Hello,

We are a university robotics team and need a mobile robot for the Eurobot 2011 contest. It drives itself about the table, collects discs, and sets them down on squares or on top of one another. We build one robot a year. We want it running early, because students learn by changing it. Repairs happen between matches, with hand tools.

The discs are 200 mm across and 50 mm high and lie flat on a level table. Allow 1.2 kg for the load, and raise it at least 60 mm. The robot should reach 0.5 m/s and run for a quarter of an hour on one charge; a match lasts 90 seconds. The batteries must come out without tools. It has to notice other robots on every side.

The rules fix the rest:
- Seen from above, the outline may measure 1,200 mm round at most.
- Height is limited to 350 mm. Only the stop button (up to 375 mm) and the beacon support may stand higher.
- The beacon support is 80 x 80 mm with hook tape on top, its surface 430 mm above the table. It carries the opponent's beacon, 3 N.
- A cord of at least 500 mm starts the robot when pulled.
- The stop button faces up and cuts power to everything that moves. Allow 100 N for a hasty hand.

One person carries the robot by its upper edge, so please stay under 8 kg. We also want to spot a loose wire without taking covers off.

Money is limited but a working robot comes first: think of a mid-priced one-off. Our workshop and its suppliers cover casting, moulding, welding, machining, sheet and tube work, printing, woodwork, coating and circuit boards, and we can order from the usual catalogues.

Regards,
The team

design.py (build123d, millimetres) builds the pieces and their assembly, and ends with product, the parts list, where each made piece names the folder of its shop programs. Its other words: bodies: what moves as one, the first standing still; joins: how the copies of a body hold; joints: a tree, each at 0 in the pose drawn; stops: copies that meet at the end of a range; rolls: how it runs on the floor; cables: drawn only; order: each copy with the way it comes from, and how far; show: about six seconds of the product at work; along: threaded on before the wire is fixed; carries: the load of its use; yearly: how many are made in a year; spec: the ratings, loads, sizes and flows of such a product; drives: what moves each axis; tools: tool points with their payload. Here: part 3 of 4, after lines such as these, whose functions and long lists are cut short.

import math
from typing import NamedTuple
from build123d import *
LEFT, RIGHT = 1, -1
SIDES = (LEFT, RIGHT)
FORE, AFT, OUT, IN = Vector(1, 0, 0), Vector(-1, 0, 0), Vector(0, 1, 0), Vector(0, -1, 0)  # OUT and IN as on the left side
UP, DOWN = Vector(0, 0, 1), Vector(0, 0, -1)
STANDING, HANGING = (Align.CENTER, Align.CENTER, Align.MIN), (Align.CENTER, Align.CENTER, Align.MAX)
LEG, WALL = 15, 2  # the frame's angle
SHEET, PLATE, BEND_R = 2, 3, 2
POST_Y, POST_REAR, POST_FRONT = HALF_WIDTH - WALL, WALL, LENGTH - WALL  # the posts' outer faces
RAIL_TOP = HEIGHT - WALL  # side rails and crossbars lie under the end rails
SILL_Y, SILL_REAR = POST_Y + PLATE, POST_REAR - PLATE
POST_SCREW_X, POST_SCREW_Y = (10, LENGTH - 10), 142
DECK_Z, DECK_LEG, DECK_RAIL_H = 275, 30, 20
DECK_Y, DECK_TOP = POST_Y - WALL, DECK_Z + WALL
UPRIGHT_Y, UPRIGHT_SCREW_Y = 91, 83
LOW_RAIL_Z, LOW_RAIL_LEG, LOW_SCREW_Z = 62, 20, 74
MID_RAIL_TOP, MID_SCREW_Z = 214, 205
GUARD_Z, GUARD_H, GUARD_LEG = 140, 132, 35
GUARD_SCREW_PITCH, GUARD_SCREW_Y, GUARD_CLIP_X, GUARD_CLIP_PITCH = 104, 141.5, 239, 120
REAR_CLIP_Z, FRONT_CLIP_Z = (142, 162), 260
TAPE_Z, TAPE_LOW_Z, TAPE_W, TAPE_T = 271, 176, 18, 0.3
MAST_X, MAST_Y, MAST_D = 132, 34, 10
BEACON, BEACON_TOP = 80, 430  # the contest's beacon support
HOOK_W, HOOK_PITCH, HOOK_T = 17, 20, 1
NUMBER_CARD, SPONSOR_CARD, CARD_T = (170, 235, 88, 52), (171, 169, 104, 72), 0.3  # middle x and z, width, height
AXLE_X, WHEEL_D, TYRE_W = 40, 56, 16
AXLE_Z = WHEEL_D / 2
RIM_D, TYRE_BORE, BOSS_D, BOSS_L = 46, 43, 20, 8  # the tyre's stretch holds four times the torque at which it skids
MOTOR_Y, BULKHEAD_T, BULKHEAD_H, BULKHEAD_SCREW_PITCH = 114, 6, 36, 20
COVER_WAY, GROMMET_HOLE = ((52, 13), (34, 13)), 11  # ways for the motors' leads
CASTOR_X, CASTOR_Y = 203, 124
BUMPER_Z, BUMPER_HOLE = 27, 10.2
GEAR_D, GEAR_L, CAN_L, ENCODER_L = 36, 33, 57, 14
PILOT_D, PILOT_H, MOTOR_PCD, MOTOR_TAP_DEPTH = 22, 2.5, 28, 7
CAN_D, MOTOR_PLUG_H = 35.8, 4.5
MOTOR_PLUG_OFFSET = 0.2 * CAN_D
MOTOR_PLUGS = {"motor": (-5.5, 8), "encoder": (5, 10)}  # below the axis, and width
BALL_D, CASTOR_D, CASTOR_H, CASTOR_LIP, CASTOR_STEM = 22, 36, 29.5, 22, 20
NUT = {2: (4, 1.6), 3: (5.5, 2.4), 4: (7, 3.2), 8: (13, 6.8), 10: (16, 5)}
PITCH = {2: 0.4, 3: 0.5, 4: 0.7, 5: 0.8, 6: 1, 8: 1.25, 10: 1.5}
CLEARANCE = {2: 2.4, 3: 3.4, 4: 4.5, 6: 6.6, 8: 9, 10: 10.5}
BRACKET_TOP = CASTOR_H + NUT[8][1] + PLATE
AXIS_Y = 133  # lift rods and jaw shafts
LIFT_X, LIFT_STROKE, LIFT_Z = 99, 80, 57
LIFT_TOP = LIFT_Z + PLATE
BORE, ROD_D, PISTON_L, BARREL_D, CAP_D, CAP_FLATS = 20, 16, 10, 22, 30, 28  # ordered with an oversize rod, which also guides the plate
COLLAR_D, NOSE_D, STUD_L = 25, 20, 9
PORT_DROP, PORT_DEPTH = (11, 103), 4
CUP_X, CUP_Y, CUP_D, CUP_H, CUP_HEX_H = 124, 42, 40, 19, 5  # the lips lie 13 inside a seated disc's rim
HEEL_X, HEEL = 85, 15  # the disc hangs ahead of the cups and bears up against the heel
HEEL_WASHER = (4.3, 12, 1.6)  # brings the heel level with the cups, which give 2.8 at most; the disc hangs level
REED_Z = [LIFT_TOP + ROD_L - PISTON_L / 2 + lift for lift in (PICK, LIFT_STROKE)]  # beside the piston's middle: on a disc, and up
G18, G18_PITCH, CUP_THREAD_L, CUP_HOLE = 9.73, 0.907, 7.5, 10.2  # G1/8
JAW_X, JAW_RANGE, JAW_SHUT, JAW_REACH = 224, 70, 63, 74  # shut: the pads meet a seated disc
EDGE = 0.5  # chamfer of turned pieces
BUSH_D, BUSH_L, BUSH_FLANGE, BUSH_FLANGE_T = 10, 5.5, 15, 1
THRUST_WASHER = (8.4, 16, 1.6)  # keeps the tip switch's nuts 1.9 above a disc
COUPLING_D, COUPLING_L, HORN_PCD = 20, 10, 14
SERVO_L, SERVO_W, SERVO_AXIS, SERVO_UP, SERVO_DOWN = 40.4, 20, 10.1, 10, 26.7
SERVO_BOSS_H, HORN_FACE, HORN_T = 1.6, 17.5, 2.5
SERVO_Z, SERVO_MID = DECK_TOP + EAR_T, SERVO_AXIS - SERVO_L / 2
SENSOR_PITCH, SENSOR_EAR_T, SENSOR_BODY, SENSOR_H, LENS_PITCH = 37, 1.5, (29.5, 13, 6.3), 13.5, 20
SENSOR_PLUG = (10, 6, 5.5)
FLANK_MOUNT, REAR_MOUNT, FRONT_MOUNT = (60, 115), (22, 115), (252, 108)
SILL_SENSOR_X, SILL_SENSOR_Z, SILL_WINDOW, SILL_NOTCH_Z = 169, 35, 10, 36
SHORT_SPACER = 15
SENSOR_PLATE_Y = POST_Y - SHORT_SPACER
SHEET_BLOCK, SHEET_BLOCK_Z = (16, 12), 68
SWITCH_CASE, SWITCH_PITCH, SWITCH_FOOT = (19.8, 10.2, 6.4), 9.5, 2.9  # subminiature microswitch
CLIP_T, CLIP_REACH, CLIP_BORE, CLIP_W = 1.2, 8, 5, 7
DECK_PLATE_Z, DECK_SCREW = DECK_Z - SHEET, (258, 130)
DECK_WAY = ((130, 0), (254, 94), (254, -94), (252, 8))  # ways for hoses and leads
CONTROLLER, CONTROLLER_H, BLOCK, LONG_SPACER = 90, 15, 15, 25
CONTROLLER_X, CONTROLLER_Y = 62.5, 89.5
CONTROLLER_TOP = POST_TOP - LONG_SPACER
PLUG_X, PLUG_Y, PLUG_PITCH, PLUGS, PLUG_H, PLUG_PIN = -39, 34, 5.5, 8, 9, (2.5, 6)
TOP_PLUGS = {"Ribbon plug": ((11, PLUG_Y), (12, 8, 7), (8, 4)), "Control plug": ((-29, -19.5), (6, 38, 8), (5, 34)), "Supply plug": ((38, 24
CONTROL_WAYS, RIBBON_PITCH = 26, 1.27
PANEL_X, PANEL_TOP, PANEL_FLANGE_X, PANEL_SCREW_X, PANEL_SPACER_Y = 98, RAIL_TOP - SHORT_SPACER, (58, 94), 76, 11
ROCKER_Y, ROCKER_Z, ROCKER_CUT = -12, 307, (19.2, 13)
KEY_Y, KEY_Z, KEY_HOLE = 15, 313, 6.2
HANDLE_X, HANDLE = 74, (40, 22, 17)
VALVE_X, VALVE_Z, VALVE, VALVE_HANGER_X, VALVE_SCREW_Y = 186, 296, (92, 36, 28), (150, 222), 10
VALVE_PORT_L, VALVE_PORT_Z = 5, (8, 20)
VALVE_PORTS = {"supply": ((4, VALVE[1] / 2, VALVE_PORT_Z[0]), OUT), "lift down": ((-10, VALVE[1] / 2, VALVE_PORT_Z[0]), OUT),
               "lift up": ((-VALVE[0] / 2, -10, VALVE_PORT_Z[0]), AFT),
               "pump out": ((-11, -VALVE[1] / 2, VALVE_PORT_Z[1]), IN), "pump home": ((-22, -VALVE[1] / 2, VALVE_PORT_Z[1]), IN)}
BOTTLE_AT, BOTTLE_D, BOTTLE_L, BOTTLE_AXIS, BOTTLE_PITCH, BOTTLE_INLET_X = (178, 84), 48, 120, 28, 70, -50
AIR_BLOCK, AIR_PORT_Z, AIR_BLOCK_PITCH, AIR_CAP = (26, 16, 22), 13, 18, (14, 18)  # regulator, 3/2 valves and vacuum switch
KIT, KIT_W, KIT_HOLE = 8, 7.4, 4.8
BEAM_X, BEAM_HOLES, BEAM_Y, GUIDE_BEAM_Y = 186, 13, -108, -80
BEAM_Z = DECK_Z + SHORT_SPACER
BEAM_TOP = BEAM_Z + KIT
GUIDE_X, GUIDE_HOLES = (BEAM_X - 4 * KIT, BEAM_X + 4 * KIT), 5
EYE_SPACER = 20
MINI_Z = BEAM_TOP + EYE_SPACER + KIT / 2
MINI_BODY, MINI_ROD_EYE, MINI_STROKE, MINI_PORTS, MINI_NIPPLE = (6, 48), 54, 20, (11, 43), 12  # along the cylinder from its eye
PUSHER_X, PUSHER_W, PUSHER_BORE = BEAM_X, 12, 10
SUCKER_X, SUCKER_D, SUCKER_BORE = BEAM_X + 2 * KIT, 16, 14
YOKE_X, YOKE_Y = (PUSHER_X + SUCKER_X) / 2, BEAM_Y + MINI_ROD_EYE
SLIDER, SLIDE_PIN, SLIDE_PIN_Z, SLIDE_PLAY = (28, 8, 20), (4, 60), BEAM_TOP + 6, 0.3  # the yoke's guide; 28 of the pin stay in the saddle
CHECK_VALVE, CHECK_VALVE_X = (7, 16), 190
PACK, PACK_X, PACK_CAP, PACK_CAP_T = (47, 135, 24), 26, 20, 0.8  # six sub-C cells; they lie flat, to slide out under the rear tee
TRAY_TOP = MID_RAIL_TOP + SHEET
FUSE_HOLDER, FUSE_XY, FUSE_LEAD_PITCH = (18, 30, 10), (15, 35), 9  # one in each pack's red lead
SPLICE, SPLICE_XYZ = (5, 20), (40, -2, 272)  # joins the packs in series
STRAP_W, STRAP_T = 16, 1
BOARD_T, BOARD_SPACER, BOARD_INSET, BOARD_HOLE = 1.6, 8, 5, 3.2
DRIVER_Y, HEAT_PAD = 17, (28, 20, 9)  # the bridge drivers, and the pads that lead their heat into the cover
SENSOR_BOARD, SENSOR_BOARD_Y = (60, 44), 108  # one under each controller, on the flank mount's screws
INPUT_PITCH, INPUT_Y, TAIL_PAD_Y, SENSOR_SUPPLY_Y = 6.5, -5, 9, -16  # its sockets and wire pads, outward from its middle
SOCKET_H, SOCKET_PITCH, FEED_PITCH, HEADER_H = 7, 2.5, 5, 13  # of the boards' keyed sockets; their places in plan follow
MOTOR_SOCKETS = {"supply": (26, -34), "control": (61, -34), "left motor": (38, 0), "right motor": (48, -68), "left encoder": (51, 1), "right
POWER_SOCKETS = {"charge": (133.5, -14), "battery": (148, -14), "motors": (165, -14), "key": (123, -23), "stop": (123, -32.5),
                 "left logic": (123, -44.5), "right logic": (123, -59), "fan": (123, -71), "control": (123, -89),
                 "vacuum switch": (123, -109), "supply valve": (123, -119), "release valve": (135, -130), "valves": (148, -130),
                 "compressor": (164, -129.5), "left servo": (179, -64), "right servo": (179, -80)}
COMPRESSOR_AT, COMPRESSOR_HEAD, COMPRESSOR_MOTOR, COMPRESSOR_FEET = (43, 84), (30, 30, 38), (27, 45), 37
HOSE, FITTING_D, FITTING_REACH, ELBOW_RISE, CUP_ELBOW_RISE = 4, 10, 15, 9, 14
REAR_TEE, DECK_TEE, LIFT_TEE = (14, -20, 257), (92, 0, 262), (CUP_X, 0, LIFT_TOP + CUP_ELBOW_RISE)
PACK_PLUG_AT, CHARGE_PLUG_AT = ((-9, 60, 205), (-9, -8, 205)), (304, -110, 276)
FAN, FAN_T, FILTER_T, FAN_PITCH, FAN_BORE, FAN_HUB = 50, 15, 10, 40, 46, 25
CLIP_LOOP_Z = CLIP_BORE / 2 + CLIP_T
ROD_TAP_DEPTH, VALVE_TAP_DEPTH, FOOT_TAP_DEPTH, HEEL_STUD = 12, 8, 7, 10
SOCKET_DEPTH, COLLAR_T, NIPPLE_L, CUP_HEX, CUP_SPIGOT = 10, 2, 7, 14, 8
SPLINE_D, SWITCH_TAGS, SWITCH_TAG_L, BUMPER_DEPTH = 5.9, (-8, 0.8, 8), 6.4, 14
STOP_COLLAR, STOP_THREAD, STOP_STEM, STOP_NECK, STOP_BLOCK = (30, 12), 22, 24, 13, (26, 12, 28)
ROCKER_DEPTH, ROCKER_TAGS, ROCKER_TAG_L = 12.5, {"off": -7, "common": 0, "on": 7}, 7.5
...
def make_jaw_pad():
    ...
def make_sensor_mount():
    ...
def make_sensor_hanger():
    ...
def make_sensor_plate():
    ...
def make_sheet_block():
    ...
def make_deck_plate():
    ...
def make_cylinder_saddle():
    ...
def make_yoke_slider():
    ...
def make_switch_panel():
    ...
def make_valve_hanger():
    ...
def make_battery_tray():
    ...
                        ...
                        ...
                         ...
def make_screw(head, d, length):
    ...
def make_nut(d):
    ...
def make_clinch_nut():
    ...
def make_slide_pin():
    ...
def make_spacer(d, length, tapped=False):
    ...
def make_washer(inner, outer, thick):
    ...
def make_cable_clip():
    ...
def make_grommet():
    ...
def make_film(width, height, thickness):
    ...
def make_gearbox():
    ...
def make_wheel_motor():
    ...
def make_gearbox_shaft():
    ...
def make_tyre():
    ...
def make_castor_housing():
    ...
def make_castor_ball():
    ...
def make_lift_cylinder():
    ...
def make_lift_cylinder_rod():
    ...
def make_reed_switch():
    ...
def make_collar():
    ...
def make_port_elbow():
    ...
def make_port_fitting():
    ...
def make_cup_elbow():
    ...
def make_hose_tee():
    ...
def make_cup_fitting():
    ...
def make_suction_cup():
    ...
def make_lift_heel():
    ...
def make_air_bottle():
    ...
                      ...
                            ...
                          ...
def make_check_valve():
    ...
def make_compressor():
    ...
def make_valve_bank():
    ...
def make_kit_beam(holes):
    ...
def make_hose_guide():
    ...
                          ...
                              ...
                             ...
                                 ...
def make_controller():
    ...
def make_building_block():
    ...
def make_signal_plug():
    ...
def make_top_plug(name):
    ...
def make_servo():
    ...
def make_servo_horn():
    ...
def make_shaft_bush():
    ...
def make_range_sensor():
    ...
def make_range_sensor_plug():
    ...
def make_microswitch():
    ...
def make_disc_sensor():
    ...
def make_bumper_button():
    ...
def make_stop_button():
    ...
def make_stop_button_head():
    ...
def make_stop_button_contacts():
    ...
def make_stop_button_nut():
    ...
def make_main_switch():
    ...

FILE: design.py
def make_start_socket():
    with BuildPart() as socket:
        box(spread(0, 10), spread(0, 10), (-SHEET - SOCKET_L, -SHEET))
        rod(6, (0, 0, -SHEET), UP, SHEET + KEY_NECK)
        bore(KEY_PIN[0], (0, 0, KEY_NECK), DOWN, KEY_PIN[1])
    return socket.part


def make_start_socket_nut():
    with BuildPart() as nut:
        Cylinder(4.5, 2, align=STANDING)
        Hole(3)
    return nut.part


def make_start_key():
    with BuildPart() as key:
        box(spread(0, 4), spread(0, KEY_GRIP[1]), (KEY_NECK, KEY_NECK + KEY_GRIP[0]))
        fillet(key.edges().filter_by(Axis.X), 1)
        bore(3.5, (-2, 0, KEY_EYE), FORE, 4)
        rod(KEY_PIN[0] - 0.04, (0, 0, KEY_NECK), DOWN, KEY_PIN[1])
    return key.part


def make_cord_handle():
    long, wide, high = HANDLE
    with BuildPart() as handle:
        with BuildSketch():
            Ellipse(long / 2, wide / 2)
        extrude(amount=high)
        fillet(handle.edges().group_by(Axis.Z)[-1], 4)
        with Locations(*[(x, 0, high) for x in (-13, -8, 8, 13)]):
            Hole(1.5)
        box(spread(0, 9), spread(0, 5), (high - 1.5, high), Mode.SUBTRACT)
    return handle.part


def make_fan():
    with BuildPart() as fan:
        with BuildSketch():
            RectangleRounded(FAN, FAN, 4)
            Circle(FAN_BORE / 2, mode=Mode.SUBTRACT)
            with GridLocations(FAN_PITCH, FAN_PITCH, 2, 2):
                Circle(2.15, mode=Mode.SUBTRACT)
        extrude(amount=FAN_T)
        Cylinder(FAN_HUB / 2, 2, align=STANDING)
        with Locations((0, 0, 1)), PolarLocations((FAN_BORE + FAN_HUB) / 4, 3):
            Box((FAN_BORE - FAN_HUB) / 2 + 2, 3.5, 2)
    return fan.part


def make_fan_rotor():
    with BuildPart() as rotor:
        rod(FAN_HUB, (0, 0, 2.4), UP, FAN_T - 3.4)
        with Locations((0, 0, FAN_T / 2 + 1)), PolarLocations((FAN_BORE + FAN_HUB) / 4 - 2, 7):
            Box((FAN_BORE - FAN_HUB) / 2 + 1.5, 12, 0.8, rotation=(45, 0, 0))
    return rotor.part


def make_fan_filter():
    with BuildPart() as guard:
        with BuildSketch():
            RectangleRounded(FAN, FAN, 4)
            with GridLocations(FAN_PITCH, FAN_PITCH, 2, 2):
                Circle(CLEARANCE[3] / 2, mode=Mode.SUBTRACT)
        extrude(amount=FILTER_T)
        bore(FAN_BORE, (0, 0, 0), UP, FILTER_T - 1.5)
        with BuildSketch():  # grille
            with GridLocations(0, 5, 1, 8):
                Rectangle(FAN, 3.5)
            Circle(FAN_BORE / 2 - 1, mode=Mode.INTERSECT)
        extrude(amount=FILTER_T, mode=Mode.SUBTRACT)
    return guard.part


def pack_section(inset, y):
    wide, _, high = PACK
    with BuildSketch(Plane.XZ.offset(-y)) as section:
        with Locations((0, high / 2)):
            RectangleRounded(wide - 2 * inset, high - 2 * inset, 8 - inset)
    return section.sketch


def make_battery_pack():
    with BuildPart() as pack:
        for inset, short in ((0, PACK_CAP), (PACK_CAP_T + 0.05, PACK_CAP_T)):
            extrude(pack_section(inset, 0), PACK[1] / 2 - short, both=True)
    return pack.part


def make_pack_end_cap():
    start = PACK[1] / 2 - PACK_CAP
    with BuildPart() as cap:
        extrude(pack_section(0, start), PACK_CAP, dir=OUT)
        fillet(cap.faces().sort_by(Axis.Y)[-1].edges(), PACK_CAP_T)
        extrude(pack_section(PACK_CAP_T, start), PACK_CAP - PACK_CAP_T, dir=OUT, mode=Mode.SUBTRACT)
    return cap.part


def make_battery_strap():
    long, high = PACK[0], SHEET + 2 * PACK[2]
    with BuildPart() as strap:
        with BuildSketch(Plane.XZ):
            with Locations((long / 2, high / 2)):
                RectangleRounded(long + 2 * STRAP_T, high + 2 * STRAP_T, STRAP_T)
                Rectangle(long, high, mode=Mode.SUBTRACT)
        extrude(amount=STRAP_W / 2, both=True)
    return strap.part


def make_fuse_holder():
    with BuildPart() as holder:
        Box(*FUSE_HOLDER, align=STANDING)
        fillet(holder.edges().filter_by(Axis.Y), 2)
        with Locations((0, -FUSE_HOLDER[1] / 4, FUSE_HOLDER[2])):  # the seam of its cap
            Box(FUSE_HOLDER[0], 0.6, 1, mode=Mode.SUBTRACT)
    return holder.part


def make_butt_splice():
    with BuildPart() as splice:
        Cylinder(SPLICE[0] / 2, SPLICE[1])
        chamfer(splice.edges().filter_by(GeomType.CIRCLE), EDGE)
    return splice.part


def make_power_plug():
    with BuildPart() as plug:
        Box(13, 8, POWER_PLUG_L, align=HANGING)
        chamfer(plug.edges().filter_by(Axis.Z), 1)
        box(spread(0, 4), (4, 6), (-20, -8))  # latch
    return plug.part


def make_charge_plug():
    with BuildPart() as plug:
        box(spread(0, 9), spread(0, 7), (-CHARGE_PLUG_L, -CHARGE_PLUG_L / 2))
        chamfer(plug.edges().filter_by(Axis.Z), 1)
    return plug.part


def make_charge_plug_boot():
    with BuildPart() as boot:
        Cone(4.2, 2.6, CHARGE_PLUG_L / 2, align=HANGING)
    return boot.part


# ---------------------------------------------------------------- assembly

def placed(kind):
    """All copies of one kind of screw."""
    like = [s for s in SCREWS if s.kind == kind]
    screw = make_screw(*like[0][:3])
    return [s.place * screw for s in like]


def copies(piece, places):
    return [place * piece for place in (places.values() if isinstance(places, dict) else places)]


def under(joint, depth):
    """Places on the shanks of these screws, so far below their heads."""
    return [frame(s.seat - s.way * depth, -s.way) for s in joint]


def tips(places, *mouths):
    """The places of the collars on push-in fittings."""
    return [place * frame(Vector(start) + way * FITTING_REACH, way) for place in places for start, way in mouths]


CASTOR_AT = [Pos(CASTOR_X, s * CASTOR_Y, CASTOR_H) for s in SIDES]
CUP_AT = [Pos(CUP_X, s * CUP_Y, LIFT_Z) for s in SIDES]
CUP_ELBOW_AT = [frame((CUP_X, s * CUP_Y, LIFT_TOP), UP, IN * s) for s in SIDES]
PORT_FITTING_AT = [frame((LIFT_X - CAP_FLATS / 2, s * AXIS_Y, DECK_Z - PORT_DROP[0]), AFT) for s in SIDES]
PORT_ELBOW_AT = [frame((LIFT_X - CAP_FLATS / 2, s * AXIS_Y, DECK_Z - PORT_DROP[1]), AFT, IN * s) for s in SIDES]
TEE_AT = [Pos(REAR_TEE), Pos(DECK_TEE), Pos(LIFT_TEE)]
BUMPER_AT = frame((SILL_REAR, 0, BUMPER_Z), AFT)
KEY_AT, ROCKER_AT = frame((0, KEY_Y, KEY_Z), AFT, UP), frame((0, ROCKER_Y, ROCKER_Z), AFT, IN)
PUSHER_AT, SUCKER_AT = Pos(PUSHER_X, BEAM_Y, MINI_Z), Pos(SUCKER_X, BEAM_Y, MINI_Z)
PACK_AT = [Pos(PACK_X + PACK[0] / 2, 0, TRAY_TOP + PACK[2] * k) for k in (0, 1)]
POWER_PLUG_AT = [frame(PACK_PLUG_AT[0], UP, AFT), frame(PACK_PLUG_AT[1], Vector(0, 3, 1), AFT)]
CHARGE_AT = Pos(CHARGE_PLUG_AT) * Rot(0, -20, 0)
PLUG_AT = [CONTROLLER_AT[s] * Pos(PLUG_X + k * PLUG_PITCH, PLUG_Y, 0) for s in SIDES for k in range(PLUGS)]
BLOCK_AT = [frame((x, s * y, CONTROLLER_TOP), UP, OUT * s * math.copysign(1, CONTROLLER_Y - y)) for s in SIDES for x, y in BLOCK_XY]
CLIP_AT = [frame(s.seat - s.way * WALL, -s.way, (-s.way).cross(FORE if s.way.Y else IN * math.copysign(1, s.seat.Y))) for s in GUARD_CLIP + REAR_CLIP + FRONT_CLIP]
GROMMET_PLACES = [Pos(x, y, z) for ways, z in ((COVER_WAY, LOW_RAIL_Z), (DECK_WAY, DECK_Z)) for x, y in ways]
TOP_PLUG_AT = {name: [CONTROLLER_AT[s] * Pos(*at, 0) for s in SIDES] for name, (at, _, _) in TOP_PLUGS.items()}
REED_AT = [frame((LIFT_X, AXIS_Y, z), UP * way, OUT * way) for z, way in zip(REED_Z, (1, -1))]  # their bands lie on the barrel
VALVE_AT = Pos(VALVE_X, 0, VALVE_Z)
GUIDE_Z = BEAM_TOP + 4.5 * KIT
CHECK_VALVE_AT = Pos(CHECK_VALVE_X, GUIDE_BEAM_Y - 1, GUIDE_Z + 1)
FUSE_AT = {s: frame(handed((*FUSE_XY, TRAY_TOP), s), UP, OUT * s) for s in SIDES}
TAPE_Y = (UPRIGHT_Y - LEG, POST_Y)
TAPE_AT = [frame((POST_REAR, s * middle(TAPE_Y), z), AFT, UP) for s, z in ((LEFT, TAPE_Z), (RIGHT, TAPE_Z), (LEFT, TAPE_LOW_Z))]
# Nuts on the studs of bought units, by thread
STUD_NUTS = {4: [Pos(HEEL_X, 0, LIFT_TOP)],
             8: [*CASTOR_AT, *[place * Pos(0, 0, NUT[8][1] + PLATE) for place in CASTOR_AT]],
             10: [*[CYLINDER_AT[s] * Pos(0, 0, WALL) for s in SIDES], frame((POST_REAR, 0, BUMPER_Z), FORE)]}
NUT_AT = {d: STUD_NUTS.get(d, []) + [s.nut_place for s in SCREWS if s.grip and not s.clinched and s.d == d] for d in NUT}

if __name__ == "__main__":
    assembly = Compound(children=[
        REAR_POST_AT[LEFT] * make_left_rear_post(),  # Left rear post-1
        REAR_POST_AT[RIGHT] * make_right_rear_post(),  # Right rear post-1
        FRONT_POST_AT[LEFT] * make_left_front_post(),  # Left front post-1

        FRONT_POST_AT[RIGHT] * make_right_front_post(),  # Right front post-1
        UPRIGHT_AT[LEFT] * make_left_upright(),  # Left upright-1
        UPRIGHT_AT[RIGHT] * make_right_upright(),  # Right upright-1
        TOP_RAIL_AT[LEFT] * make_left_top_rail(),  # Left top rail-1
        TOP_RAIL_AT[RIGHT] * make_right_top_rail(),  # Right top rail-1
        CROSSBAR_AT[LEFT] * make_left_crossbar(),  # Left crossbar-1
        CROSSBAR_AT[RIGHT] * make_right_crossbar(),  # Right crossbar-1
        DECK_RAIL_AT[LEFT] * make_left_deck_rail(),  # Left deck rail-1
        DECK_RAIL_AT[RIGHT] * make_right_deck_rail(),  # Right deck rail-1
        REAR_RAIL_AT * make_rear_top_rail(),  # Rear top rail-1
        FRONT_RAIL_AT * make_front_top_rail(),  # Front top rail-1
        LOW_RAIL_AT * make_low_rail(),  # Low rail-1
        MID_RAIL_AT * make_middle_rail(),  # Middle rail-1
        REAR_SILL_AT * make_rear_sill(),  # Rear sill-1
        *copies(make_side_sill(), SILL_AT),  # Side sill
        *copies(make_post_guard(), GUARD_AT),  # Post guard
        *copies(make_mast_post(), [Pos(MAST_X, s * MAST_Y, RAIL_TOP) for s in SIDES]),  # Mast post
        *copies(make_mast_backing(), [Pos(s.seat) for s in MAST_FOOT]),  # Mast backing
        BEACON_AT * make_beacon_plate(),  # Beacon plate-1
        *copies(make_film(HOOK_W, BEACON - 2, HOOK_T), [BEACON_AT * Pos(HOOK_PITCH * (k - 1.5), 0, PLATE) for k in range(4)]),  # Hook tape
        *copies(make_side_sheet(), SIDE_SHEET_AT),  # Side sheet
        REAR_SHEET_AT * make_rear_sheet(),  # Rear sheet-1
        frame((NUMBER_CARD[0], -POST_Y, NUMBER_CARD[1]), IN, UP) * make_film(*NUMBER_CARD[2:], CARD_T),  # Number card-1
        frame((SPONSOR_CARD[0], -POST_Y, SPONSOR_CARD[1]), IN, UP) * make_film(*SPONSOR_CARD[2:], CARD_T),  # Sponsor card-1
        *copies(make_film(span(TAPE_Y), TAPE_W, TAPE_T), TAPE_AT),  # Cloth tape

        COVER_AT * make_drive_cover(),  # Drive cover-1
        FLOOR_AT * make_floor_plate(),  # Floor plate-1
        *copies(make_seat_pin(), SEAT_PIN_AT),  # Seat pin
        DISC_SENSOR_AT * make_disc_sensor(),  # Disc sensor-1
        *copies(make_motor_bulkhead(), BULKHEAD_AT),  # Motor bulkhead
        *copies(make_gearbox(), MOTOR_AT),  # Gearbox
        *copies(make_wheel_motor(), MOTOR_AT),  # Wheel motor
        *copies(make_gearbox_shaft(), MOTOR_AT),  # Gearbox shaft
        *copies(make_wheel_hub(), WHEEL_AT),  # Wheel hub
        *copies(make_tyre(), [WHEEL_AT[s] * Pos(0, 0, BOSS_L) for s in SIDES]),  # Tyre
        BRACKET_AT[LEFT] * make_left_castor_bracket(),  # Left castor bracket-1
        BRACKET_AT[RIGHT] * make_right_castor_bracket(),  # Right castor bracket-1
        *copies(make_castor_housing(), CASTOR_AT),  # Castor housing
        *copies(make_castor_ball(), CASTOR_AT),  # Castor ball
        MOTOR_BOARD_PLACE * make_motor_board(),  # Motor board-1
        *copies(make_film(*HEAT_PAD), [MOTOR_BOARD_PLACE * Pos(0, s * DRIVER_Y, -BOARD_SPACER) for s in SIDES]),  # Thermal pad
        FAN_AT * make_fan(),  # Fan-1
        FAN_AT * make_fan_rotor(),  # Fan rotor-1
        FILTER_AT * make_fan_filter(),  # Fan filter-1

        *copies(make_lift_cylinder(), CYLINDER_AT),  # Lift cylinder
        *copies(make_lift_cylinder_rod(), [Pos(LIFT_X, s * AXIS_Y, LIFT_TOP) for s in SIDES]),  # Lift cylinder rod
        *copies(make_reed_switch(), REED_AT),  # Reed switch
        LIFT_PLATE_AT * make_lift_plate(),  # Lift plate-1
        *copies(make_cup_fitting(), CUP_AT),  # Cup fitting
        *copies(make_suction_cup(), CUP_AT),  # Suction cup
        *copies(make_cup_elbow(), CUP_ELBOW_AT),  # Cup elbow
        *copies(make_collar(), tips(CUP_ELBOW_AT, ((0, 0, CUP_ELBOW_RISE), OUT))),  # Cup elbow collar
        Pos(HEEL_X, 0, LIFT_Z - HEEL_WASHER[2]) * make_lift_heel(),  # Lift heel-1
        Pos(HEEL_X, 0, LIFT_Z - HEEL_WASHER[2]) * make_washer(*HEEL_WASHER),  # Heel washer-1
        *copies(make_port_fitting(), PORT_FITTING_AT),  # Port fitting
        *copies(make_collar(), tips(PORT_FITTING_AT, ((0, 0, 0), UP))),  # Port fitting collar
        *copies(make_port_elbow(), PORT_ELBOW_AT),  # Port elbow
        *copies(make_collar(), tips(PORT_ELBOW_AT, ((0, 0, ELBOW_RISE), OUT))),  # Port elbow collar
        *copies(make_hose_tee(), TEE_AT),  # Hose tee
        *copies(make_collar(), tips(TEE_AT, *[((0, 0, 0), way) for way in (OUT, IN, UP)])),  # Hose tee collar
        Pos(*COMPRESSOR_AT, LOW_RAIL_Z) * make_compressor(),  # Compressor-1
        Pos(*BOTTLE_AT, DECK_Z) * make_air_bottle(),  # Air bottle-1
        REGULATOR_AT * make_regulator(),  # Regulator-1
        SUPPLY_VALVE_AT * make_three_way_valve(),  # Supply valve-1
        RELEASE_VALVE_AT * make_three_way_valve(),  # Release valve-1
        VACUUM_SWITCH_AT * make_vacuum_switch(),  # Vacuum switch-1
        CHECK_VALVE_AT * make_check_valve(),  # Check valve-1
        VALVE_AT * make_valve_bank(),  # Valve bank-1
        *copies(make_collar(), [VALVE_AT * frame(Vector(start) + way * VALVE_PORT_L, way) for start, way in VALVE_PORTS.values()]),  # Valve bank collar
        *copies(make_valve_hanger(), VALVE_HANGER_AT),  # Valve hanger

        *copies(make_servo(), SERVO_AT),  # Jaw servo
        *copies(make_servo_horn(), SERVO_AT),  # Jaw servo horn
        *copies(make_shaft_coupling(), COUPLING_AT),  # Shaft coupling
        *copies(make_jaw_shaft(), SHAFT_AT),  # Jaw shaft
        *copies(make_shaft_bush(), [Pos(JAW_X, s * AXIS_Y, BRACKET_TOP) for s in SIDES]),  # Shaft bush
        *copies(make_washer(*THRUST_WASHER), [Pos(JAW_X, s * AXIS_Y, BRACKET_TOP + BUSH_FLANGE_T) for s in SIDES]),  # Thrust washer
        *copies(make_jaw_hub(), JAW_HUB_AT),  # Jaw hub
        ARM_AT[LEFT] * make_left_jaw_arm(),  # Left jaw arm-1
        ARM_AT[RIGHT] * make_right_jaw_arm(),  # Right jaw arm-1
        *copies(make_jaw_pad(), PAD_AT),  # Jaw pad
        *copies(make_microswitch(), TIP_SWITCH_AT),  # Microswitch

        *copies(make_sensor_mount(), MOUNT_AT),  # Sensor mount
        *copies(make_sensor_hanger(), HANGER_AT),  # Sensor hanger
        *copies(make_sensor_plate(), SENSOR_PLATE_AT),  # Sensor plate
        *copies(make_sheet_block(), [frame((SILL_SENSOR_X, s * SENSOR_PLATE_Y, SHEET_BLOCK_Z), OUT * s, UP) for s in SIDES]),  # Sheet block
        *copies(make_range_sensor(), SENSOR_AT),  # Range sensor
        *copies(make_range_sensor_plug(), SENSOR_AT),  # Range sensor plug
        BUMPER_AT * make_bumper_button(),  # Bumper button-1

        DECK_PLATE_AT * make_deck_plate(),  # Deck plate-1
        POWER_BOARD_PLACE * make_power_board(),  # Power board-1
        *copies(make_sensor_board(), SENSOR_BOARD_AT),  # Sensor board
        *copies(make_kit_beam(BEAM_HOLES), [Pos(BEAM_X, y, BEAM_Z) for y in (BEAM_Y, GUIDE_BEAM_Y)]),  # Kit beam
        *copies(make_hose_guide(), [Pos(x, GUIDE_BEAM_Y, BEAM_TOP) for x in GUIDE_X]),  # Hose guide
        PUSHER_AT * make_push_cylinder(),  # Push cylinder-1
        PUSHER_AT * make_push_cylinder_rod(),  # Push cylinder rod-1
        SUCKER_AT * make_suction_cylinder(),  # Suction cylinder-1
        SUCKER_AT * make_suction_cylinder_rod(),  # Suction cylinder rod-1
        Pos(YOKE_X, YOKE_Y, MINI_Z + KIT / 2) * make_kit_beam(3),  # Yoke-1
        SADDLE_AT * make_cylinder_saddle(),  # Cylinder saddle-1
        SLIDER_AT * make_yoke_slider(),  # Yoke slider-1
        frame((YOKE_X, YOKE_Y + SLIDER[1] / 2, SLIDE_PIN_Z), IN) * make_slide_pin(),  # Slide pin-1
        *copies(make_controller(), CONTROLLER_AT),  # Controller
        *copies(make_building_block(), BLOCK_AT),  # Building block
        *copies(make_signal_plug(), PLUG_AT),  # Signal plug
        *copies(make_top_plug("Ribbon plug"), TOP_PLUG_AT["Ribbon plug"]),  # Ribbon plug
        *copies(make_top_plug("Control plug"), TOP_PLUG_AT["Control plug"]),  # Control plug
        *copies(make_top_plug("Supply plug"), TOP_PLUG_AT["Supply plug"]),  # Supply plug
        PANEL_AT * make_switch_panel(),  # Switch panel-1
        STOP_AT * make_stop_button(),  # Stop button-1
        STOP_AT * make_stop_button_head(),  # Stop button head-1
        STOP_AT * Pos(0, 0, -SHEET) * make_stop_button_nut(),  # Stop button nut-1
        STOP_AT * make_stop_button_contacts(),  # Stop button contacts-1
        ROCKER_AT * make_main_switch(),  # Main switch-1
        KEY_AT * make_start_socket(),  # Start socket-1
        KEY_AT * make_start_socket_nut(),  # Start socket nut-1
        KEY_AT * make_start_key(),  # Start key-1
        Pos(HANDLE_X, 0, PANEL_TOP) * make_cord_handle(),  # Cord handle-1
        TRAY_AT * make_battery_tray(),  # Battery tray-1
        *copies(make_battery_pack(), PACK_AT),  # Battery pack
        *copies(make_pack_end_cap(), [place * Rot(0, 0, turn) for place in PACK_AT for turn in (0, 180)]),  # Pack end cap
        Pos(PACK_X, 0, MID_RAIL_TOP) * make_battery_strap(),  # Battery strap-1
        *copies(make_fuse_holder(), FUSE_AT),  # Fuse holder
        frame(SPLICE_XYZ, OUT) * make_butt_splice(),  # Butt splice-1
        *copies(make_power_plug(), POWER_PLUG_AT),  # Battery plug
        CHARGE_AT * make_charge_plug(),  # Charge plug-1
        CHARGE_AT * make_charge_plug_boot(),  # Charge plug boot-1

        *copies(make_cable_clip(), CLIP_AT),  # Cable clip
        *copies(make_grommet(), GROMMET_PLACES),  # Grommet
        *copies(make_spacer(3, BOARD_SPACER), under(POWER_BOARD_RAIL, LAP) + under(POWER_BOARD_DECK, SHEET) + under(FLANK_MOUNT_RAIL + MOTOR_BOARD_COVER, BOARD_T)),  # Board spacer
        *copies(make_spacer(3, SHORT_SPACER), under(SENSOR_PLATE_SILL, PLATE) + under(PANEL_RAIL, WALL)),  # Short spacer
        *copies(make_spacer(3, LONG_SPACER, tapped=True), under(BLOCK_RAIL, WALL)),  # Long spacer
        *copies(make_spacer(4, SHORT_SPACER), under(BEAM_DECK, KIT)),  # Beam spacer
        *copies(make_spacer(4, EYE_SPACER), under(MINI_BEAM, KIT)),  # Eye spacer
        *placed("Pan screw M2x10"),  # Pan screw M2x10
        *placed("Pan screw M2x12"),  # Pan screw M2x12
        *placed("Pan screw M3x6"),  # Pan screw M3x6
        *placed("Pan screw M3x8"),  # Pan screw M3x8
        *placed("Pan screw M3x10"),  # Pan screw M3x10
        *placed("Pan screw M3x16"),  # Pan screw M3x16
        *placed("Pan screw M3x20"),  # Pan screw M3x20
        *placed("Pan screw M3x25"),  # Pan screw M3x25
        *placed("Pan screw M3x30"),  # Pan screw M3x30
        *placed("Pan screw M4x25"),  # Pan screw M4x25
        *placed("Pan screw M4x30"),  # Pan screw M4x30
        *placed("Pan screw M4x40"),  # Pan screw M4x40
        *placed("Countersunk screw M3x6"),  # Countersunk screw M3x6
        *placed("Countersunk screw M3x8"),  # Countersunk screw M3x8
        *placed("Countersunk screw M3x12"),  # Countersunk screw M3x12
        *placed("Thread-locked screw M6x12"),  # Thread-locked screw M6x12
        *placed("Set screw M4x6"),  # Set screw M4x6
        *copies(make_clinch_nut(), [s.nut_place for s in SCREWS if s.clinched]),  # Clinch nut M3
        *copies(make_nut(2), NUT_AT[2]),  # Nut M2
        *copies(make_nut(3), NUT_AT[3]),  # Nut M3
        *copies(make_nut(4), NUT_AT[4]),  # Nut M4
        *copies(make_nut(8), NUT_AT[8]),  # Nut M8
        *copies(make_nut(10), NUT_AT[10]),  # Nut M10
    ])


# ---------------------------------------------------------------- parts list

def made(material, finish, *names, **more):
    return {name: {"folder": name.lower().replace(" ", "_"), "material": material, "finish": finish, **more} for name in names}


def bought(name, material, finish, grams, *threads, **more):
    return {"bought": name, "material": material, "finish": finish, "grams": grams, **({"threads": list(threads)} if threads else {}), **more}


def thread(male, d, start, way, length, pitch=None):
    return {"male": male, "d": d, "pitch": pitch or PITCH[d], "from": list(start), "to": list(Vector(start) + way * length)}


def pair(name):
    return f"Left {name}", f"Right {name}"


ORIGIN = (0, 0, 0)
STANDARD = {"Pan": "ISO7045", "Countersunk": "ISO10642", "Thread-locked": "ISO7380", "Set": "ISO4026"}
GEARMOTOR = "planetary gear motor 36 mm, 12 V, 200 rpm, 0.9 N m, encoder"
CASTOR = "ball castor with stem 22, M8 x 20, nylon ball, 20 kg"
CYLINDER = "round air cylinder 20 x 80, double-acting, 16 mm rod, magnetic piston, grooved caps, run at 2.5 bar"
PUSHER = "construction-kit air cylinder 10 x 20, double-acting, run at 2.5 bar"
SUCKER = "construction-kit air cylinder 14 x 20"
SERVO = "hobby servo standard size, high torque, 60 g, steel gears, 2.8 N m at stall, 5 V 1.9 A, with potentiometer and round horn"
CUP = "vacuum suction cup 40 mm, flat, nitrile, G1/8 male, 42 N"
SENSOR = "infrared range sensor GP2Y0A21, 5 V, with keyed plug"
STOP = "emergency stop mushroom for a 22 mm hole, 40 mm head with skirt, latching, pull release, 1 NC 10 A"
START = "jack socket 3.5 mm, switched, panel, with its dummy plug"
AXIAL_FAN = "axial fan 50 x 50 x 15, 12 V, 1.2 W, 22 m3/h"
CHARGE = "keyed two-pole charging plug with boot, 5 A"
CUP_ELBOW, PORT_ELBOW = "push-in elbow G1/8 female, 4 mm tube", "push-in elbow M5, 4 mm tube"
BANK = "bank of two pneumatic solenoid valves 5/2, 9 V 1 W, 4 mm push-in, exhaust throttles"
THREE_WAY = "miniature pneumatic solenoid valve 3/2, direct-acting, universal, vacuum to 3 bar, 9 V 1 W, 4 mm push-in"
AIR_BLOCK_FEET = [thread(False, 3, (x, 0, 0), UP, FOOT_TAP_DEPTH) for x in spread(0, AIR_BLOCK_PITCH)]
PORT_FITTING, TEE = "push-in pneumatic fitting M5, 4 mm tube, straight", "push-in tee, 4 mm tube"

PIECES = {
    **made("aluminium 6063-T6", "aluminium", *pair("rear post"), *pair("front post"), *pair("upright"), *pair("top rail"), *pair("crossbar"),
           *pair("deck rail"), *pair("castor bracket"), *pair("jaw arm"), "Rear top rail", "Front top rail", "Low rail", "Middle rail",
           "Post guard", "Sensor mount"),
    **made("aluminium 5052-H32", "aluminium", "Rear sill", "Side sill", "Beacon plate", "Drive cover", "Floor plate", "Lift plate", "Deck plate", "Sensor hanger",
           "Valve hanger", "Switch panel", "Battery tray", "Mast backing"),
    **made("aluminium 6061-T6", "aluminium", "Mast post", "Motor bulkhead", "Shaft coupling", "Jaw hub", "Seat pin", "Yoke slider"),
    **made("aluminium 6061-T6", "black anodised aluminium", "Wheel hub"),
    **made("stainless steel 303", "stainless steel", "Jaw shaft"),
    **made("PC", "clear", "Side sheet", "Rear sheet"),
    **made("plywood", "#8a6238 plywood", "Sensor plate"),
    **made("PETG", "#1c4fb4 plastic", "Sheet block", "Cylinder saddle"),
    **made("acetal (POM)", "black plastic", "Jaw pad"),
    **made("FR4", "#1d3a2a plastic", "Motor board", "Power board", "Sensor board"),
    "Hook tape": bought("self-adhesive hook tape 17 mm, 78 long", "pa6", "black fabric", 0.7),
    "Number card": bought("self-adhesive card 88 x 52", "card", "#dcdef0 paint", 1),
    "Sponsor card": bought("self-adhesive vinyl label 104 x 72", "pvc", "#e4e4ea paint", 2),
    "Cloth tape": bought("cloth adhesive tape 18 mm, 74 long", "fabric", "#6c6c6e fabric", 0.3),
    "Gearbox": bought(GEARMOTOR, "steel and zinc", "steel", 152, *[thread(False, 3, (x, y, 0), DOWN, MOTOR_TAP_DEPTH)
                                                                   for x in (-MOTOR_HOLE, MOTOR_HOLE) for y in (-MOTOR_HOLE, MOTOR_HOLE)]),
    "Wheel motor": bought(GEARMOTOR, "zinc steel", "grey zinc steel", 227),
    "Gearbox shaft": bought(GEARMOTOR, "steel C45", "steel", 11),
    "Tyre": bought(f"solid rubber tyre 56 x 16, bore {TYRE_BORE} for a {RIM_D} rim", "rubber", "black rubber", 15),
    "Castor housing": bought(CASTOR, "zinc steel", "zinc steel", 113, thread(True, 8, ORIGIN, UP, CASTOR_STEM)),
    "Castor ball": bought(CASTOR, "pa6", "white nylon", 6.4),
    "Thermal pad": bought("self-adhesive thermal gap pad 28 x 20, 3 W/mK", "silicone", "grey rubber", 11),
    "Fan": bought(AXIAL_FAN, "pc", "#1778c8 plastic", 18),
    "Fan rotor": bought(AXIAL_FAN, "pc", "#1778c8 plastic", 12),
    "Fan filter": bought("fan filter grille 50 x 50 x 10, with mat", "pp", "black plastic", 9),
    "Lift cylinder": bought(CYLINDER, "stainless steel 304 and aluminium", "stainless steel", 150, thread(True, 10, ORIGIN, UP, STUD_L),
                            *[thread(False, 5, (-CAP_FLATS / 2, 0, -drop), FORE, PORT_DEPTH + 0.5) for drop in PORT_DROP]),
    "Lift cylinder rod": bought(CYLINDER, "aluminium", "aluminium", 72, thread(False, 6, ORIGIN, UP, ROD_TAP_DEPTH)),
    "Reed switch": bought("reed position switch with band clip for a 22 mm barrel", "pa6", "black plastic", 6, flexible=True),
    # The threads of all air fittings carry a dry sealant, which is not drawn
    "Cup fitting": bought(CUP, "brass", "nickel", 12, thread(True, G18, ORIGIN, UP, CUP_THREAD_L, G18_PITCH)),
    "Suction cup": bought(CUP, "nitrile rubber", "black rubber", 4.8, flexible=True),
    "Cup elbow": bought(CUP_ELBOW, "brass and pbt", "black plastic", 12, thread(False, G18, ORIGIN, UP, CUP_THREAD_L - 1.5, G18_PITCH)),
    "Port elbow": bought(PORT_ELBOW, "brass", "nickel", 7, thread(True, 5, ORIGIN, DOWN, PORT_DEPTH)),
    "Port fitting": bought(PORT_FITTING, "brass and pbt", "black plastic", 5, thread(True, 5, ORIGIN, DOWN, PORT_DEPTH)),
    "Hose tee": bought(TEE, "pbt", "black plastic", 5),
    **{f"{name} collar": bought(unit, "pom", "#1f5fd0 plastic", 0.15)
       for name, unit in (("Cup elbow", CUP_ELBOW), ("Port elbow", PORT_ELBOW), ("Port fitting", PORT_FITTING), ("Hose tee", TEE), ("Valve bank", BANK))},
    "Lift heel": bought("rubber buffer 15 x 15, one steel stud M4", "rubber on steel", "black rubber", 6, thread(True, 4, ORIGIN, UP, HEEL_STUD)),
    "Heel washer": bought("thick washer DIN 7349 M4, 4.3 x 12 x 1.6", "steel", "zinc steel", 1.2),
    "Compressor": bought("diaphragm compressor 12 V 10 W, 2.5 bar, with pressure switch, check and relief valves", "pbt and steel", "black plastic", 190),
    "Air bottle": bought("air reservoir 0.19 l, 6 bar, two nipples, bleed screw, two feet M3", "aluminium", "aluminium", 90,
                         *[thread(False, 3, (x, 0, 0), UP, FOOT_TAP_DEPTH) for x in spread(0, BOTTLE_PITCH)]),
    "Regulator": bought("miniature air pressure regulator with back-flow valve, 0.5 to 7 bar, locking knob, 4 mm push-in", "aluminium and pom", "black plastic", 35,
                        *AIR_BLOCK_FEET),
    **{name: bought(THREE_WAY, "pbt and steel", "black plastic", 35, *AIR_BLOCK_FEET) for name in ("Supply valve", "Release valve")},
    "Vacuum switch": bought("in-line vacuum switch, 0.2 to 0.8 bar, 1 NO 0.5 A, 4 mm push-in", "pbt and brass", "black plastic", 20, *AIR_BLOCK_FEET),
    "Check valve": bought("double check valve for a piston pump, barbs for 2 mm bore", "pp and silicone", "white plastic", 1),
    "Valve bank": bought(BANK, "aluminium and pa6", "black plastic", 170,
                         *[thread(False, 3, (x - VALVE_X, s * VALVE_SCREW_Y, 0), UP, VALVE_TAP_DEPTH) for x in VALVE_HANGER_X for s in SIDES]),
    "Jaw servo": bought(SERVO, "pa6, glass-filled", "black plastic", 60),
    "Jaw servo horn": bought(SERVO, "aluminium", "aluminium", 4, *[thread(False, 2, (x, 0, HORN_FACE), DOWN, HORN_T) for x in spread(0, HORN_PCD)]),
    "Shaft bush": bought("flanged plain bush 8 x 10 x 5.5, flange 15, plastic", "filled pa6 with solid lubricant", "dark grey plastic", 0.4),
    "Thrust washer": {"bought": "NYLON M8"},
    "Microswitch": bought("subminiature microswitch with lever, 20 x 10, 5 A, solder", "pbt", "#1f8a70 plastic", 1.7),
    "Disc sensor": bought("convergent reflective photo sensor 20 x 12 x 7, 5 V 20 mA, 2 to 6 mm, with lead", "pbt", "black plastic", 3),
    "Range sensor": bought(SENSOR, "abs", "black plastic", 3.3),
    "Range sensor plug": bought(SENSOR, "pa6", "white plastic", 0.3),
    "Bumper button": bought("panel push button 10 mm, momentary, raised, 1 A", "brass", "nickel", 9, thread(True, 10, ORIGIN, DOWN, BUMPER_DEPTH)),
    "Kit beam": bought("construction-kit beam, 13 holes", "abs", "#1c4fb4 plastic", 3.3),
    "Yoke": bought("construction-kit beam, 3 holes", "abs", "#1c4fb4 plastic", 0.8),
    "Slide pin": {"bought": "ISO2338 {}x{}".format(*SLIDE_PIN)},
    "Hose guide": bought("construction-kit beam, 5 holes, with end pin", "abs", "black plastic", 1.8),
    "Push cylinder": bought(PUSHER, "abs", "#e8cc14 plastic", 5),
    "Push cylinder rod": bought(PUSHER, "steel", "steel", 3),
    "Suction cylinder": bought(SUCKER, "abs", "#e8cc14 plastic", 7),
    "Suction cylinder rod": bought(SUCKER, "steel", "steel", 4),
    "Controller": bought("construction-kit robot controller 90 x 90 x 15, 9 V 2 W, 8 inputs, 8 outputs, 4 counters", "abs", "#262628 plastic", 95),
    "Building block": bought("construction-kit block 15 with bore and peg", "pa6", "#c0392b plastic", 2.5),
    "Signal plug": bought("construction-kit plug 2.5 mm", "brass and pa6", "#b8321f plastic", 0.6),
    "Control plug": bought(f"keyed ribbon cable plug, {CONTROL_WAYS} ways", "pbt", "black plastic", 3),
    "Supply plug": bought("keyed two-pole supply plug, 3 A", "pa6", "#b8321f plastic", 0.8),
    "Ribbon plug": bought("keyed ribbon cable plug, 6 ways", "pbt", "black plastic", 1),
    "Stop button": bought(STOP, "pa6", "black plastic", 14, thread(True, STOP_THREAD, (0, 0, -0.5), DOWN, STOP_NECK - 0.5, 1.5)),
    "Stop button contacts": bought(STOP, "pa6", "black plastic", 17),
    "Stop button head": bought(STOP, "pa6", "#dc5030 plastic", 14),
    "Stop button nut": bought(STOP, "pa6", "grey plastic", 4, thread(False, STOP_THREAD, ORIGIN, DOWN, 6, 1.5)),
    "Main switch": bought("rectangular rocker switch 21 x 15, cut-out 19.2 x 13, 1-pole changeover, 10 A", "pa66", "#3c3e42 plastic", 4),
    "Start socket": bought(START, "pbt and brass", "black plastic", 3, thread(True, 6, (0, 0, -SHEET), UP, SHEET + KEY_NECK, 0.5)),
    "Start socket nut": bought(START, "brass", "nickel", 0.5, thread(False, 6, ORIGIN, UP, 2, 0.5)),
    "Start key": bought(START, "pa6 and brass", "#ecd414 plastic", 2),
    "Cord handle": bought("plastic pull handle for a cord, 40 x 22", "pp", "#2f9058 plastic", 7),
    "Battery pack": bought("NiMH battery pack 7.2 V 3 Ah, six sub-C cells", "cells in pvc sleeve", "#b4cc3c plastic", 355),
    "Pack end cap": bought("end cap for a sub-C stick pack", "abs", "black plastic", 2.5),
    "Battery strap": bought("hook and loop strap 16 x 250", "fabric", "black fabric", 3, flexible=True),
    "Fuse holder": bought("in-line holder with mini blade fuse 15 A, 1.5 mm2 leads", "pvc and brass", "black plastic", 7),
    "Butt splice": bought("insulated crimp butt splice 1.5 mm2", "copper and pvc", "#c0201c plastic", 1),
    "Battery plug": bought("keyed two-pole battery plug and socket, 15 A", "pa6", "white plastic", 5),
    "Charge plug": bought(CHARGE, "pa6", "white plastic", 1.5),
    "Charge plug boot": bought(CHARGE, "pvc", "#1f5fd0 plastic", 0.5),
    "Cable clip": bought("nylon P-clip 5 mm, 7 wide, M3", "pa6", "white nylon", 0.3),
    "Grommet": bought("rubber grommet, bore 8, hole 11, panel 2", "rubber", "black rubber", 0.5),
    **{name: bought(f"aluminium round spacer M{d} x {length}, plain, outside {2 * d}", "aluminium", "aluminium", round(0.0061 * d * d * length, 1))
       for name, d, length in (("Board spacer", 3, BOARD_SPACER), ("Short spacer", 3, SHORT_SPACER),
                               ("Beam spacer", 4, SHORT_SPACER), ("Eye spacer", 4, EYE_SPACER))},
    "Long spacer": bought(f"aluminium round spacer M3 x {LONG_SPACER}, threaded, outside 6", "aluminium", "aluminium", 1.5, thread(False, 3, ORIGIN, UP, LONG_SPACER)),
    # Every screw is bought with a nylon locking patch (DIN 267-28), which harms no plastic; listed by the plain standard
    **{s.kind: {"bought": f"{STANDARD[s.head]} M{s.d}x{s.length}"} for s in SCREWS},

    PAD_ARM[0].kind: {"bought": f"{STANDARD['Countersunk']} M3x{PAD_ARM[0].length}", "finish": "zinc steel"},
    "Clinch nut M3": {"bought": "CLINCH M3"},
    **{f"Nut M{d}": {"bought": f"{'ISO4035' if d == 10 else 'ISO4032'} M{d}"} for d in NUT},
}


# ---------------------------------------------------------------- leads and hoses

def cable(d, finish, *stations):
    """A lead through stations: a point, or (point, direction) or (point, direction, body). A plain point takes its direction from its neighbours."""
    given = [(Vector(s), None, "frame") if not isinstance(s[0], (tuple, Vector)) else (Vector(s[0]), s[1], (*s, "frame")[2]) for s in stations]
    through = []
    for k, (point, way, body) in enumerate(given):
        if way is None:
            before, after = point - given[k - 1][0], given[k + 1][0] - point
            way = before.normalized() * after.length + after.normalized() * before.length
        through.append([body, plain(point), plain(Vector(way).normalized())])
    return {"d": d, "finish": finish, "through": through}


def plain(vector):
    return [round(v, 3) + 0.0 for v in vector]


def sided(side, *stations):
    """Stations of the left side, on the given side."""
    return [(handed(s[0], side), handed(s[1], side), *s[2:]) if isinstance(s[0], (tuple, Vector)) else tuple(handed(s, side)) for s in stations]


def power_socket(name, way=UP, dx=0, dy=0):
    x, y = POWER_SOCKETS[name]
    return (x + dx, y + dy, DECK_PLATE_Z - BOARD_SPACER - BOARD_T - SOCKET_H), way


def motor_socket(name, dx=0, dy=0, high=SOCKET_H):
    x, y = MOTOR_SOCKETS[name]
    return (x + dx, y + dy, LOW_RAIL_Z + BOARD_SPACER + BOARD_T + high), DOWN


def sensor_socket(side, x, y, way=UP):
    return (FLANK_MOUNT[0] + x, side * (SENSOR_BOARD_Y + y), DECK_TOP + BOARD_SPACER - SOCKET_H), way


def input_socket(side, k):
    """Where a sensor's lead ends on a sensor board; the sockets are counted from the rear."""
    return sensor_socket(side, INPUT_X[k], INPUT_Y)


def top_plug(name, side, dx=0, dy=0):
    return spot(TOP_PLUG_AT[name][SIDES.index(side)], dx, dy, TOP_PLUGS[name][1][2])


def tail(side, k):
    """From a sensor board up behind the controller and over into its input."""
    x, y, z = FLANK_MOUNT[0] + INPUT_X[k], side * ((106 if side == LEFT else 80) - 1.8 * k), CONTROLLER_TOP - CONTROLLER_H - 8
    pad = (x, side * (SENSOR_BOARD_Y + TAIL_PAD_Y), SENSOR_BOARD_AT[side].position.Z)
    plug = spot(CONTROLLER_AT[side], PLUG_X + k * PLUG_PITCH, PLUG_Y, PLUG_H)
    crown = (plug.X - 7 - 1.5 * k, plug.Y - 2 - k, plug.Z + 7 + 1.7 * k)
    return cable(WIRE, WHITE, (pad, UP), ((x, pad[1] - 5.5 * side, z - 1), IN * side), ((x - 6, y, z), AFT), ((20, y, z), AFT), ((10, y, z + 10), UP),
                 ((10, y, CONTROLLER_TOP + 5), UP), (crown, (1, 0.6, 0)), (plug, DOWN))


def to_input(side, k):
    """Along a deck rail's upright leg, then under the sensor board and up into socket k."""
    x, y, z = FLANK_MOUNT[0] + INPUT_X[k], SENSOR_BOARD_Y + INPUT_Y, DECK_TOP + 4
    run = (DECK_Y - 2 * k, DECK_Z + 24 - 2 * k)
    return [*sided(side, ((112, *run), AFT), ((x + 16, *run), AFT), ((x, 128, z), IN), ((x, y + 16, z), IN), ((x, y + 10, z - 6), DOWN), ((x, y + 5, z - 11), IN)),
            input_socket(side, k)]


def lane(side, k, start):
    """Rearward along the inner edge of a deck rail, to socket k."""
    y, z = DECK_Y - DECK_LEG - 2, DECK_Z + 18 - 2 * k
    return [*sided(side, ((start, y, z), AFT), ((190, y, z), AFT), (150, 135 - 2 * k, z + 4)), *to_input(side, k)]


def guard_clip(z, dx):
    return (GUARD_CLIP_X + CLIP_REACH + dx, DECK_Y - WALL - CLIP_LOOP_Z, z), UP


def rear_clips(side, dx, dy=0):
    x, y = POST_REAR + WALL + CLIP_LOOP_Z + dx, POST_SCREW_Y - CLIP_REACH + dy
    return sided(side, ((x, y, REAR_CLIP_Z[0] - CLIP_W), UP), ((x, y, REAR_CLIP_Z[1] + CLIP_W), UP))


def deck_way(k, dx, dy, way=UP):
    """Straight through a grommet of the deck."""
    return [(Vector(DECK_WAY[k][0] + dx, DECK_WAY[k][1] + dy, DECK_Z - SHEET / 2) + way * reach, way) for reach in (-2, 2)]


def cover_way(side, dx, dy):
    x, y = COVER_WAY[SIDES.index(side)]
    return [((x + dx, y + dy, LOW_RAIL_Z - SHEET / 2 + reach), UP) for reach in (-2, 2)]


def sensor_lead(k):
    """Where the lead leaves range sensor k, and which way."""
    start = spot(SENSOR_AT[k], 0, -SENSOR_BODY[1] / 2 - SENSOR_PLUG[1], 3)
    return start, spot(SENSOR_AT[k], 0, -1, 0) - SENSOR_AT[k].position


def side_leads(side):
    k, jaw_body = SIDES.index(side), f"{NAME[side]} jaw"
    low_clip, high_clip = spread(GUARD_Z, GUARD_CLIP_PITCH)
    tag = spot(TIP_SWITCH_AT[side], 0, -SWITCH_FOOT - SWITCH_TAG_L, SWITCH_CASE[2] / 2)
    front_clip = (POST_FRONT - WALL - CLIP_LOOP_Z, POST_SCREW_Y - CLIP_REACH, FRONT_CLIP_Z), UP
    round_servo = [(254, 120, 294), (242, 141, 299), (220, 146, 299), (192, 144, 305), (182, 132, 320), (170, 124, 316), (160, 124, 304), (135, 121, 299)]
    coil = [(114, 121, 299), (112, 134, 301), (128, 138, 301), (140, 130, 304), (152, 137, 302), (140, 144, 297)]
    under_bracket = [((194, 142, 32), FORE), ((248, 142, 32), FORE), ((258, 141, 42), UP), (255, 141, 60)]  # below the jaw hub's sweep
    flank = 1 if side == LEFT else 6
    return [
        *[tail(side, n) for n in range(PLUGS)],
        cable(WIRE, BLACK, sensor_lead(2 + k), *sided(side, (27, 111, 226), (38, 104, 240)), input_socket(side, 0)),
        cable(WIRE, BLACK, sensor_lead(k), *sided(side, (60, 112, 226), (60 + INPUT_X[flank] / 2, 103, 242)), input_socket(side, flank)),
        cable(WIRE, YELLOW, sensor_lead(4 + k), *sided(side, *round_servo, *coil), *to_input(side, 2)),
        cable(WIRE, TEAL, sensor_lead(6 + k), *sided(side, front_clip, ((268.5, 128, 274), UP), (262, 120, 286)), *lane(side, 3, 245)),
        cable(WIRE, BLUE, sensor_lead(8 + k), *sided(side, *under_bracket, guard_clip(low_clip, 1), guard_clip(high_clip, 1), (254, 114, 226)),
              *deck_way(1 + k, 2, side * 1.5), *lane(side, 4, 232)),
        cable(WIRE, ORANGE, (tag, AFT, jaw_body),
              *[(*s, jaw_body) for s in sided(side, ((261, 111, 55.5), (-1, -0.4, 0)), ((249, 110, 64), (-1, 0.5, 1)), ((234, 126, 78), UP))],
              *sided(side, (238, 128, 140), guard_clip(high_clip, -1), (250, 114, 226)), *deck_way(1 + k, -2, side * 1.5), *lane(side, 5, 232))]


def servo_lead(side, *under_deck):
    start = (JAW_X + SERVO_AXIS, side * AXIS_Y, SERVO_Z + SERVO_DOWN - 5), FORE
    return cable(LEAD, RED, start, *sided(side, (246, 127, 307), (246, 108, 303), (251, 95, 290)), *deck_way(1 + SIDES.index(side), -1.5, -1.8 * side, DOWN), *under_deck)


def motor_plug(side, name, dz=0):
    tail_y = MOTOR_Y - GEAR_L - CAN_L - ENCODER_L - MOTOR_PLUG_H + 1
    return (AXLE_X + side * MOTOR_PLUG_OFFSET, side * tail_y, AXLE_Z - MOTOR_PLUGS[name][0] + dz), IN * side


def control_core(k):
    """One core of the wide ribbon: over the right controller's rear, forward under it, and down to the motor board."""
    dy = RIBBON_PITCH * (k - (CONTROL_WAYS - 1) / 2)
    x, y, z = top_plug("Control plug", RIGHT, dy=dy)
    return cable(CORD, GREY, ((x, y, z), UP), ((x - 11, y, z + 11), AFT), ((8, y, z - 3), DOWN), ((8, y, 309), DOWN), ((19, y, 298), FORE), ((86, y + 10, 298), FORE),
                 ((98, y + 10, 286), DOWN), (86, y + 13, 240), (71, y + 26, 195), (63, y + 58, 135), motor_socket("control", dy=dy, high=HEADER_H))


def hose(*stations, finish="black rubber"):
    return cable(HOSE, finish, *stations)


def mouth(centre, way, *body, leaving=False):
    """The end of a hose: through the collar of a push-in fitting to the bottom of its socket."""
    stations = [(Vector(centre) + way * reach, way if leaving else -way, *body) for reach in (FITTING_REACH + COLLAR_T, FITTING_REACH - SOCKET_DEPTH)]
    return stations[::-1] if leaving else stations


def bank_port(name, leaving=False):
    start, way = VALVE_PORTS[name]
    return mouth(spot(VALVE_AT, *start) + way * (VALVE_PORT_L - FITTING_REACH), way, leaving=leaving)


def block_port(place, way, leaving=False):
    """The end of a hose in a small air unit, by the way that its port faces on the unit."""
    start = spot(place, way.X * AIR_BLOCK[0] / 2, way.Y * AIR_BLOCK[1] / 2, AIR_PORT_Z)
    outward = spot(place, *way) - place.position
    return mouth(start + outward * (VALVE_PORT_L - FITTING_REACH), outward, leaving=leaving)


def block_lead(place, way):
    """Where the lead leaves a small air unit's coil or capsule."""
    return spot(place, *(way * AIR_CAP[0] / 2 + UP * (AIR_BLOCK[2] + 5))), spot(place, *way) - place.position


NAME = {LEFT: "left", RIGHT: "right"}
FINE, WIRE, LEAD, HEAVY, CORD = 1.2, 1.5, 2, 2.5, 1  # single wires, sensor leads, 0.5 mm2 leads, 1.5 mm2 leads, start cord and ribbon cores
TEN_CORE = 4
WHITE, YELLOW, TEAL, BLUE, ORANGE, RED, BLACK, GREY = (f"{colour} plastic" for colour in (
    "#e6e6e2", "#e2c416", "#2c9c9c", "#5a78d0", "#d8742c", "#c0201c", "black", "#a8a8ac"))
POLES = ((RED, 1), (BLACK, -1))
NIPPLE_Z, BOTTLE_Z = MINI_Z + MINI_NIPPLE, DECK_Z + BOTTLE_AXIS
ROCKER_TAG = {name: (ROCKER_DEPTH + ROCKER_TAG_L, ROCKER_Y, ROCKER_Z - dz) for name, dz in ROCKER_TAGS.items()}
CHECK_VALVE_END = {way: spot(CHECK_VALVE_AT, way * (CHECK_VALVE[1] / 2 + NIPPLE_L), 0, 0) for way in (1, -1)}
SPLICE_END = {way: Vector(SPLICE_XYZ) + OUT * way * SPLICE[1] / 2 for way in (1, -1)}


def plug_end(k, pole, inner=False):
    """A pole of battery plug k, at the robot's end or at the pack's."""
    place = POWER_PLUG_AT[k]
    return spot(place, 3 * pole, 0, -POWER_PLUG_L if inner else 0), (spot(place, 0, 0, 1) - place.position)


def pack_lead(z):
    return (PACK_X + 9, PACK[1] / 2, z), (-0.6, 1, 0)


def fuse_lead(way):
    """Into a fuse holder or out of it; both leads are at its outer end."""
    return (FUSE_XY[0] - way.Y * FUSE_LEAD_PITCH / 2, FUSE_XY[1] + FUSE_HOLDER[1] / 2, TRAY_TOP + FUSE_HOLDER[2] / 2), way


def over_guide(x, way):
    """Half a turn of hose, from the outside into a hose guide; it arrives heading against way."""
    return [((x, GUIDE_BEAM_Y - 22, GUIDE_Z + 13), way), (Vector(x, GUIDE_BEAM_Y - 11, GUIDE_Z + 6.5) + way * 13, (0, 22, -13)), ((x, GUIDE_BEAM_Y, GUIDE_Z), -way)]
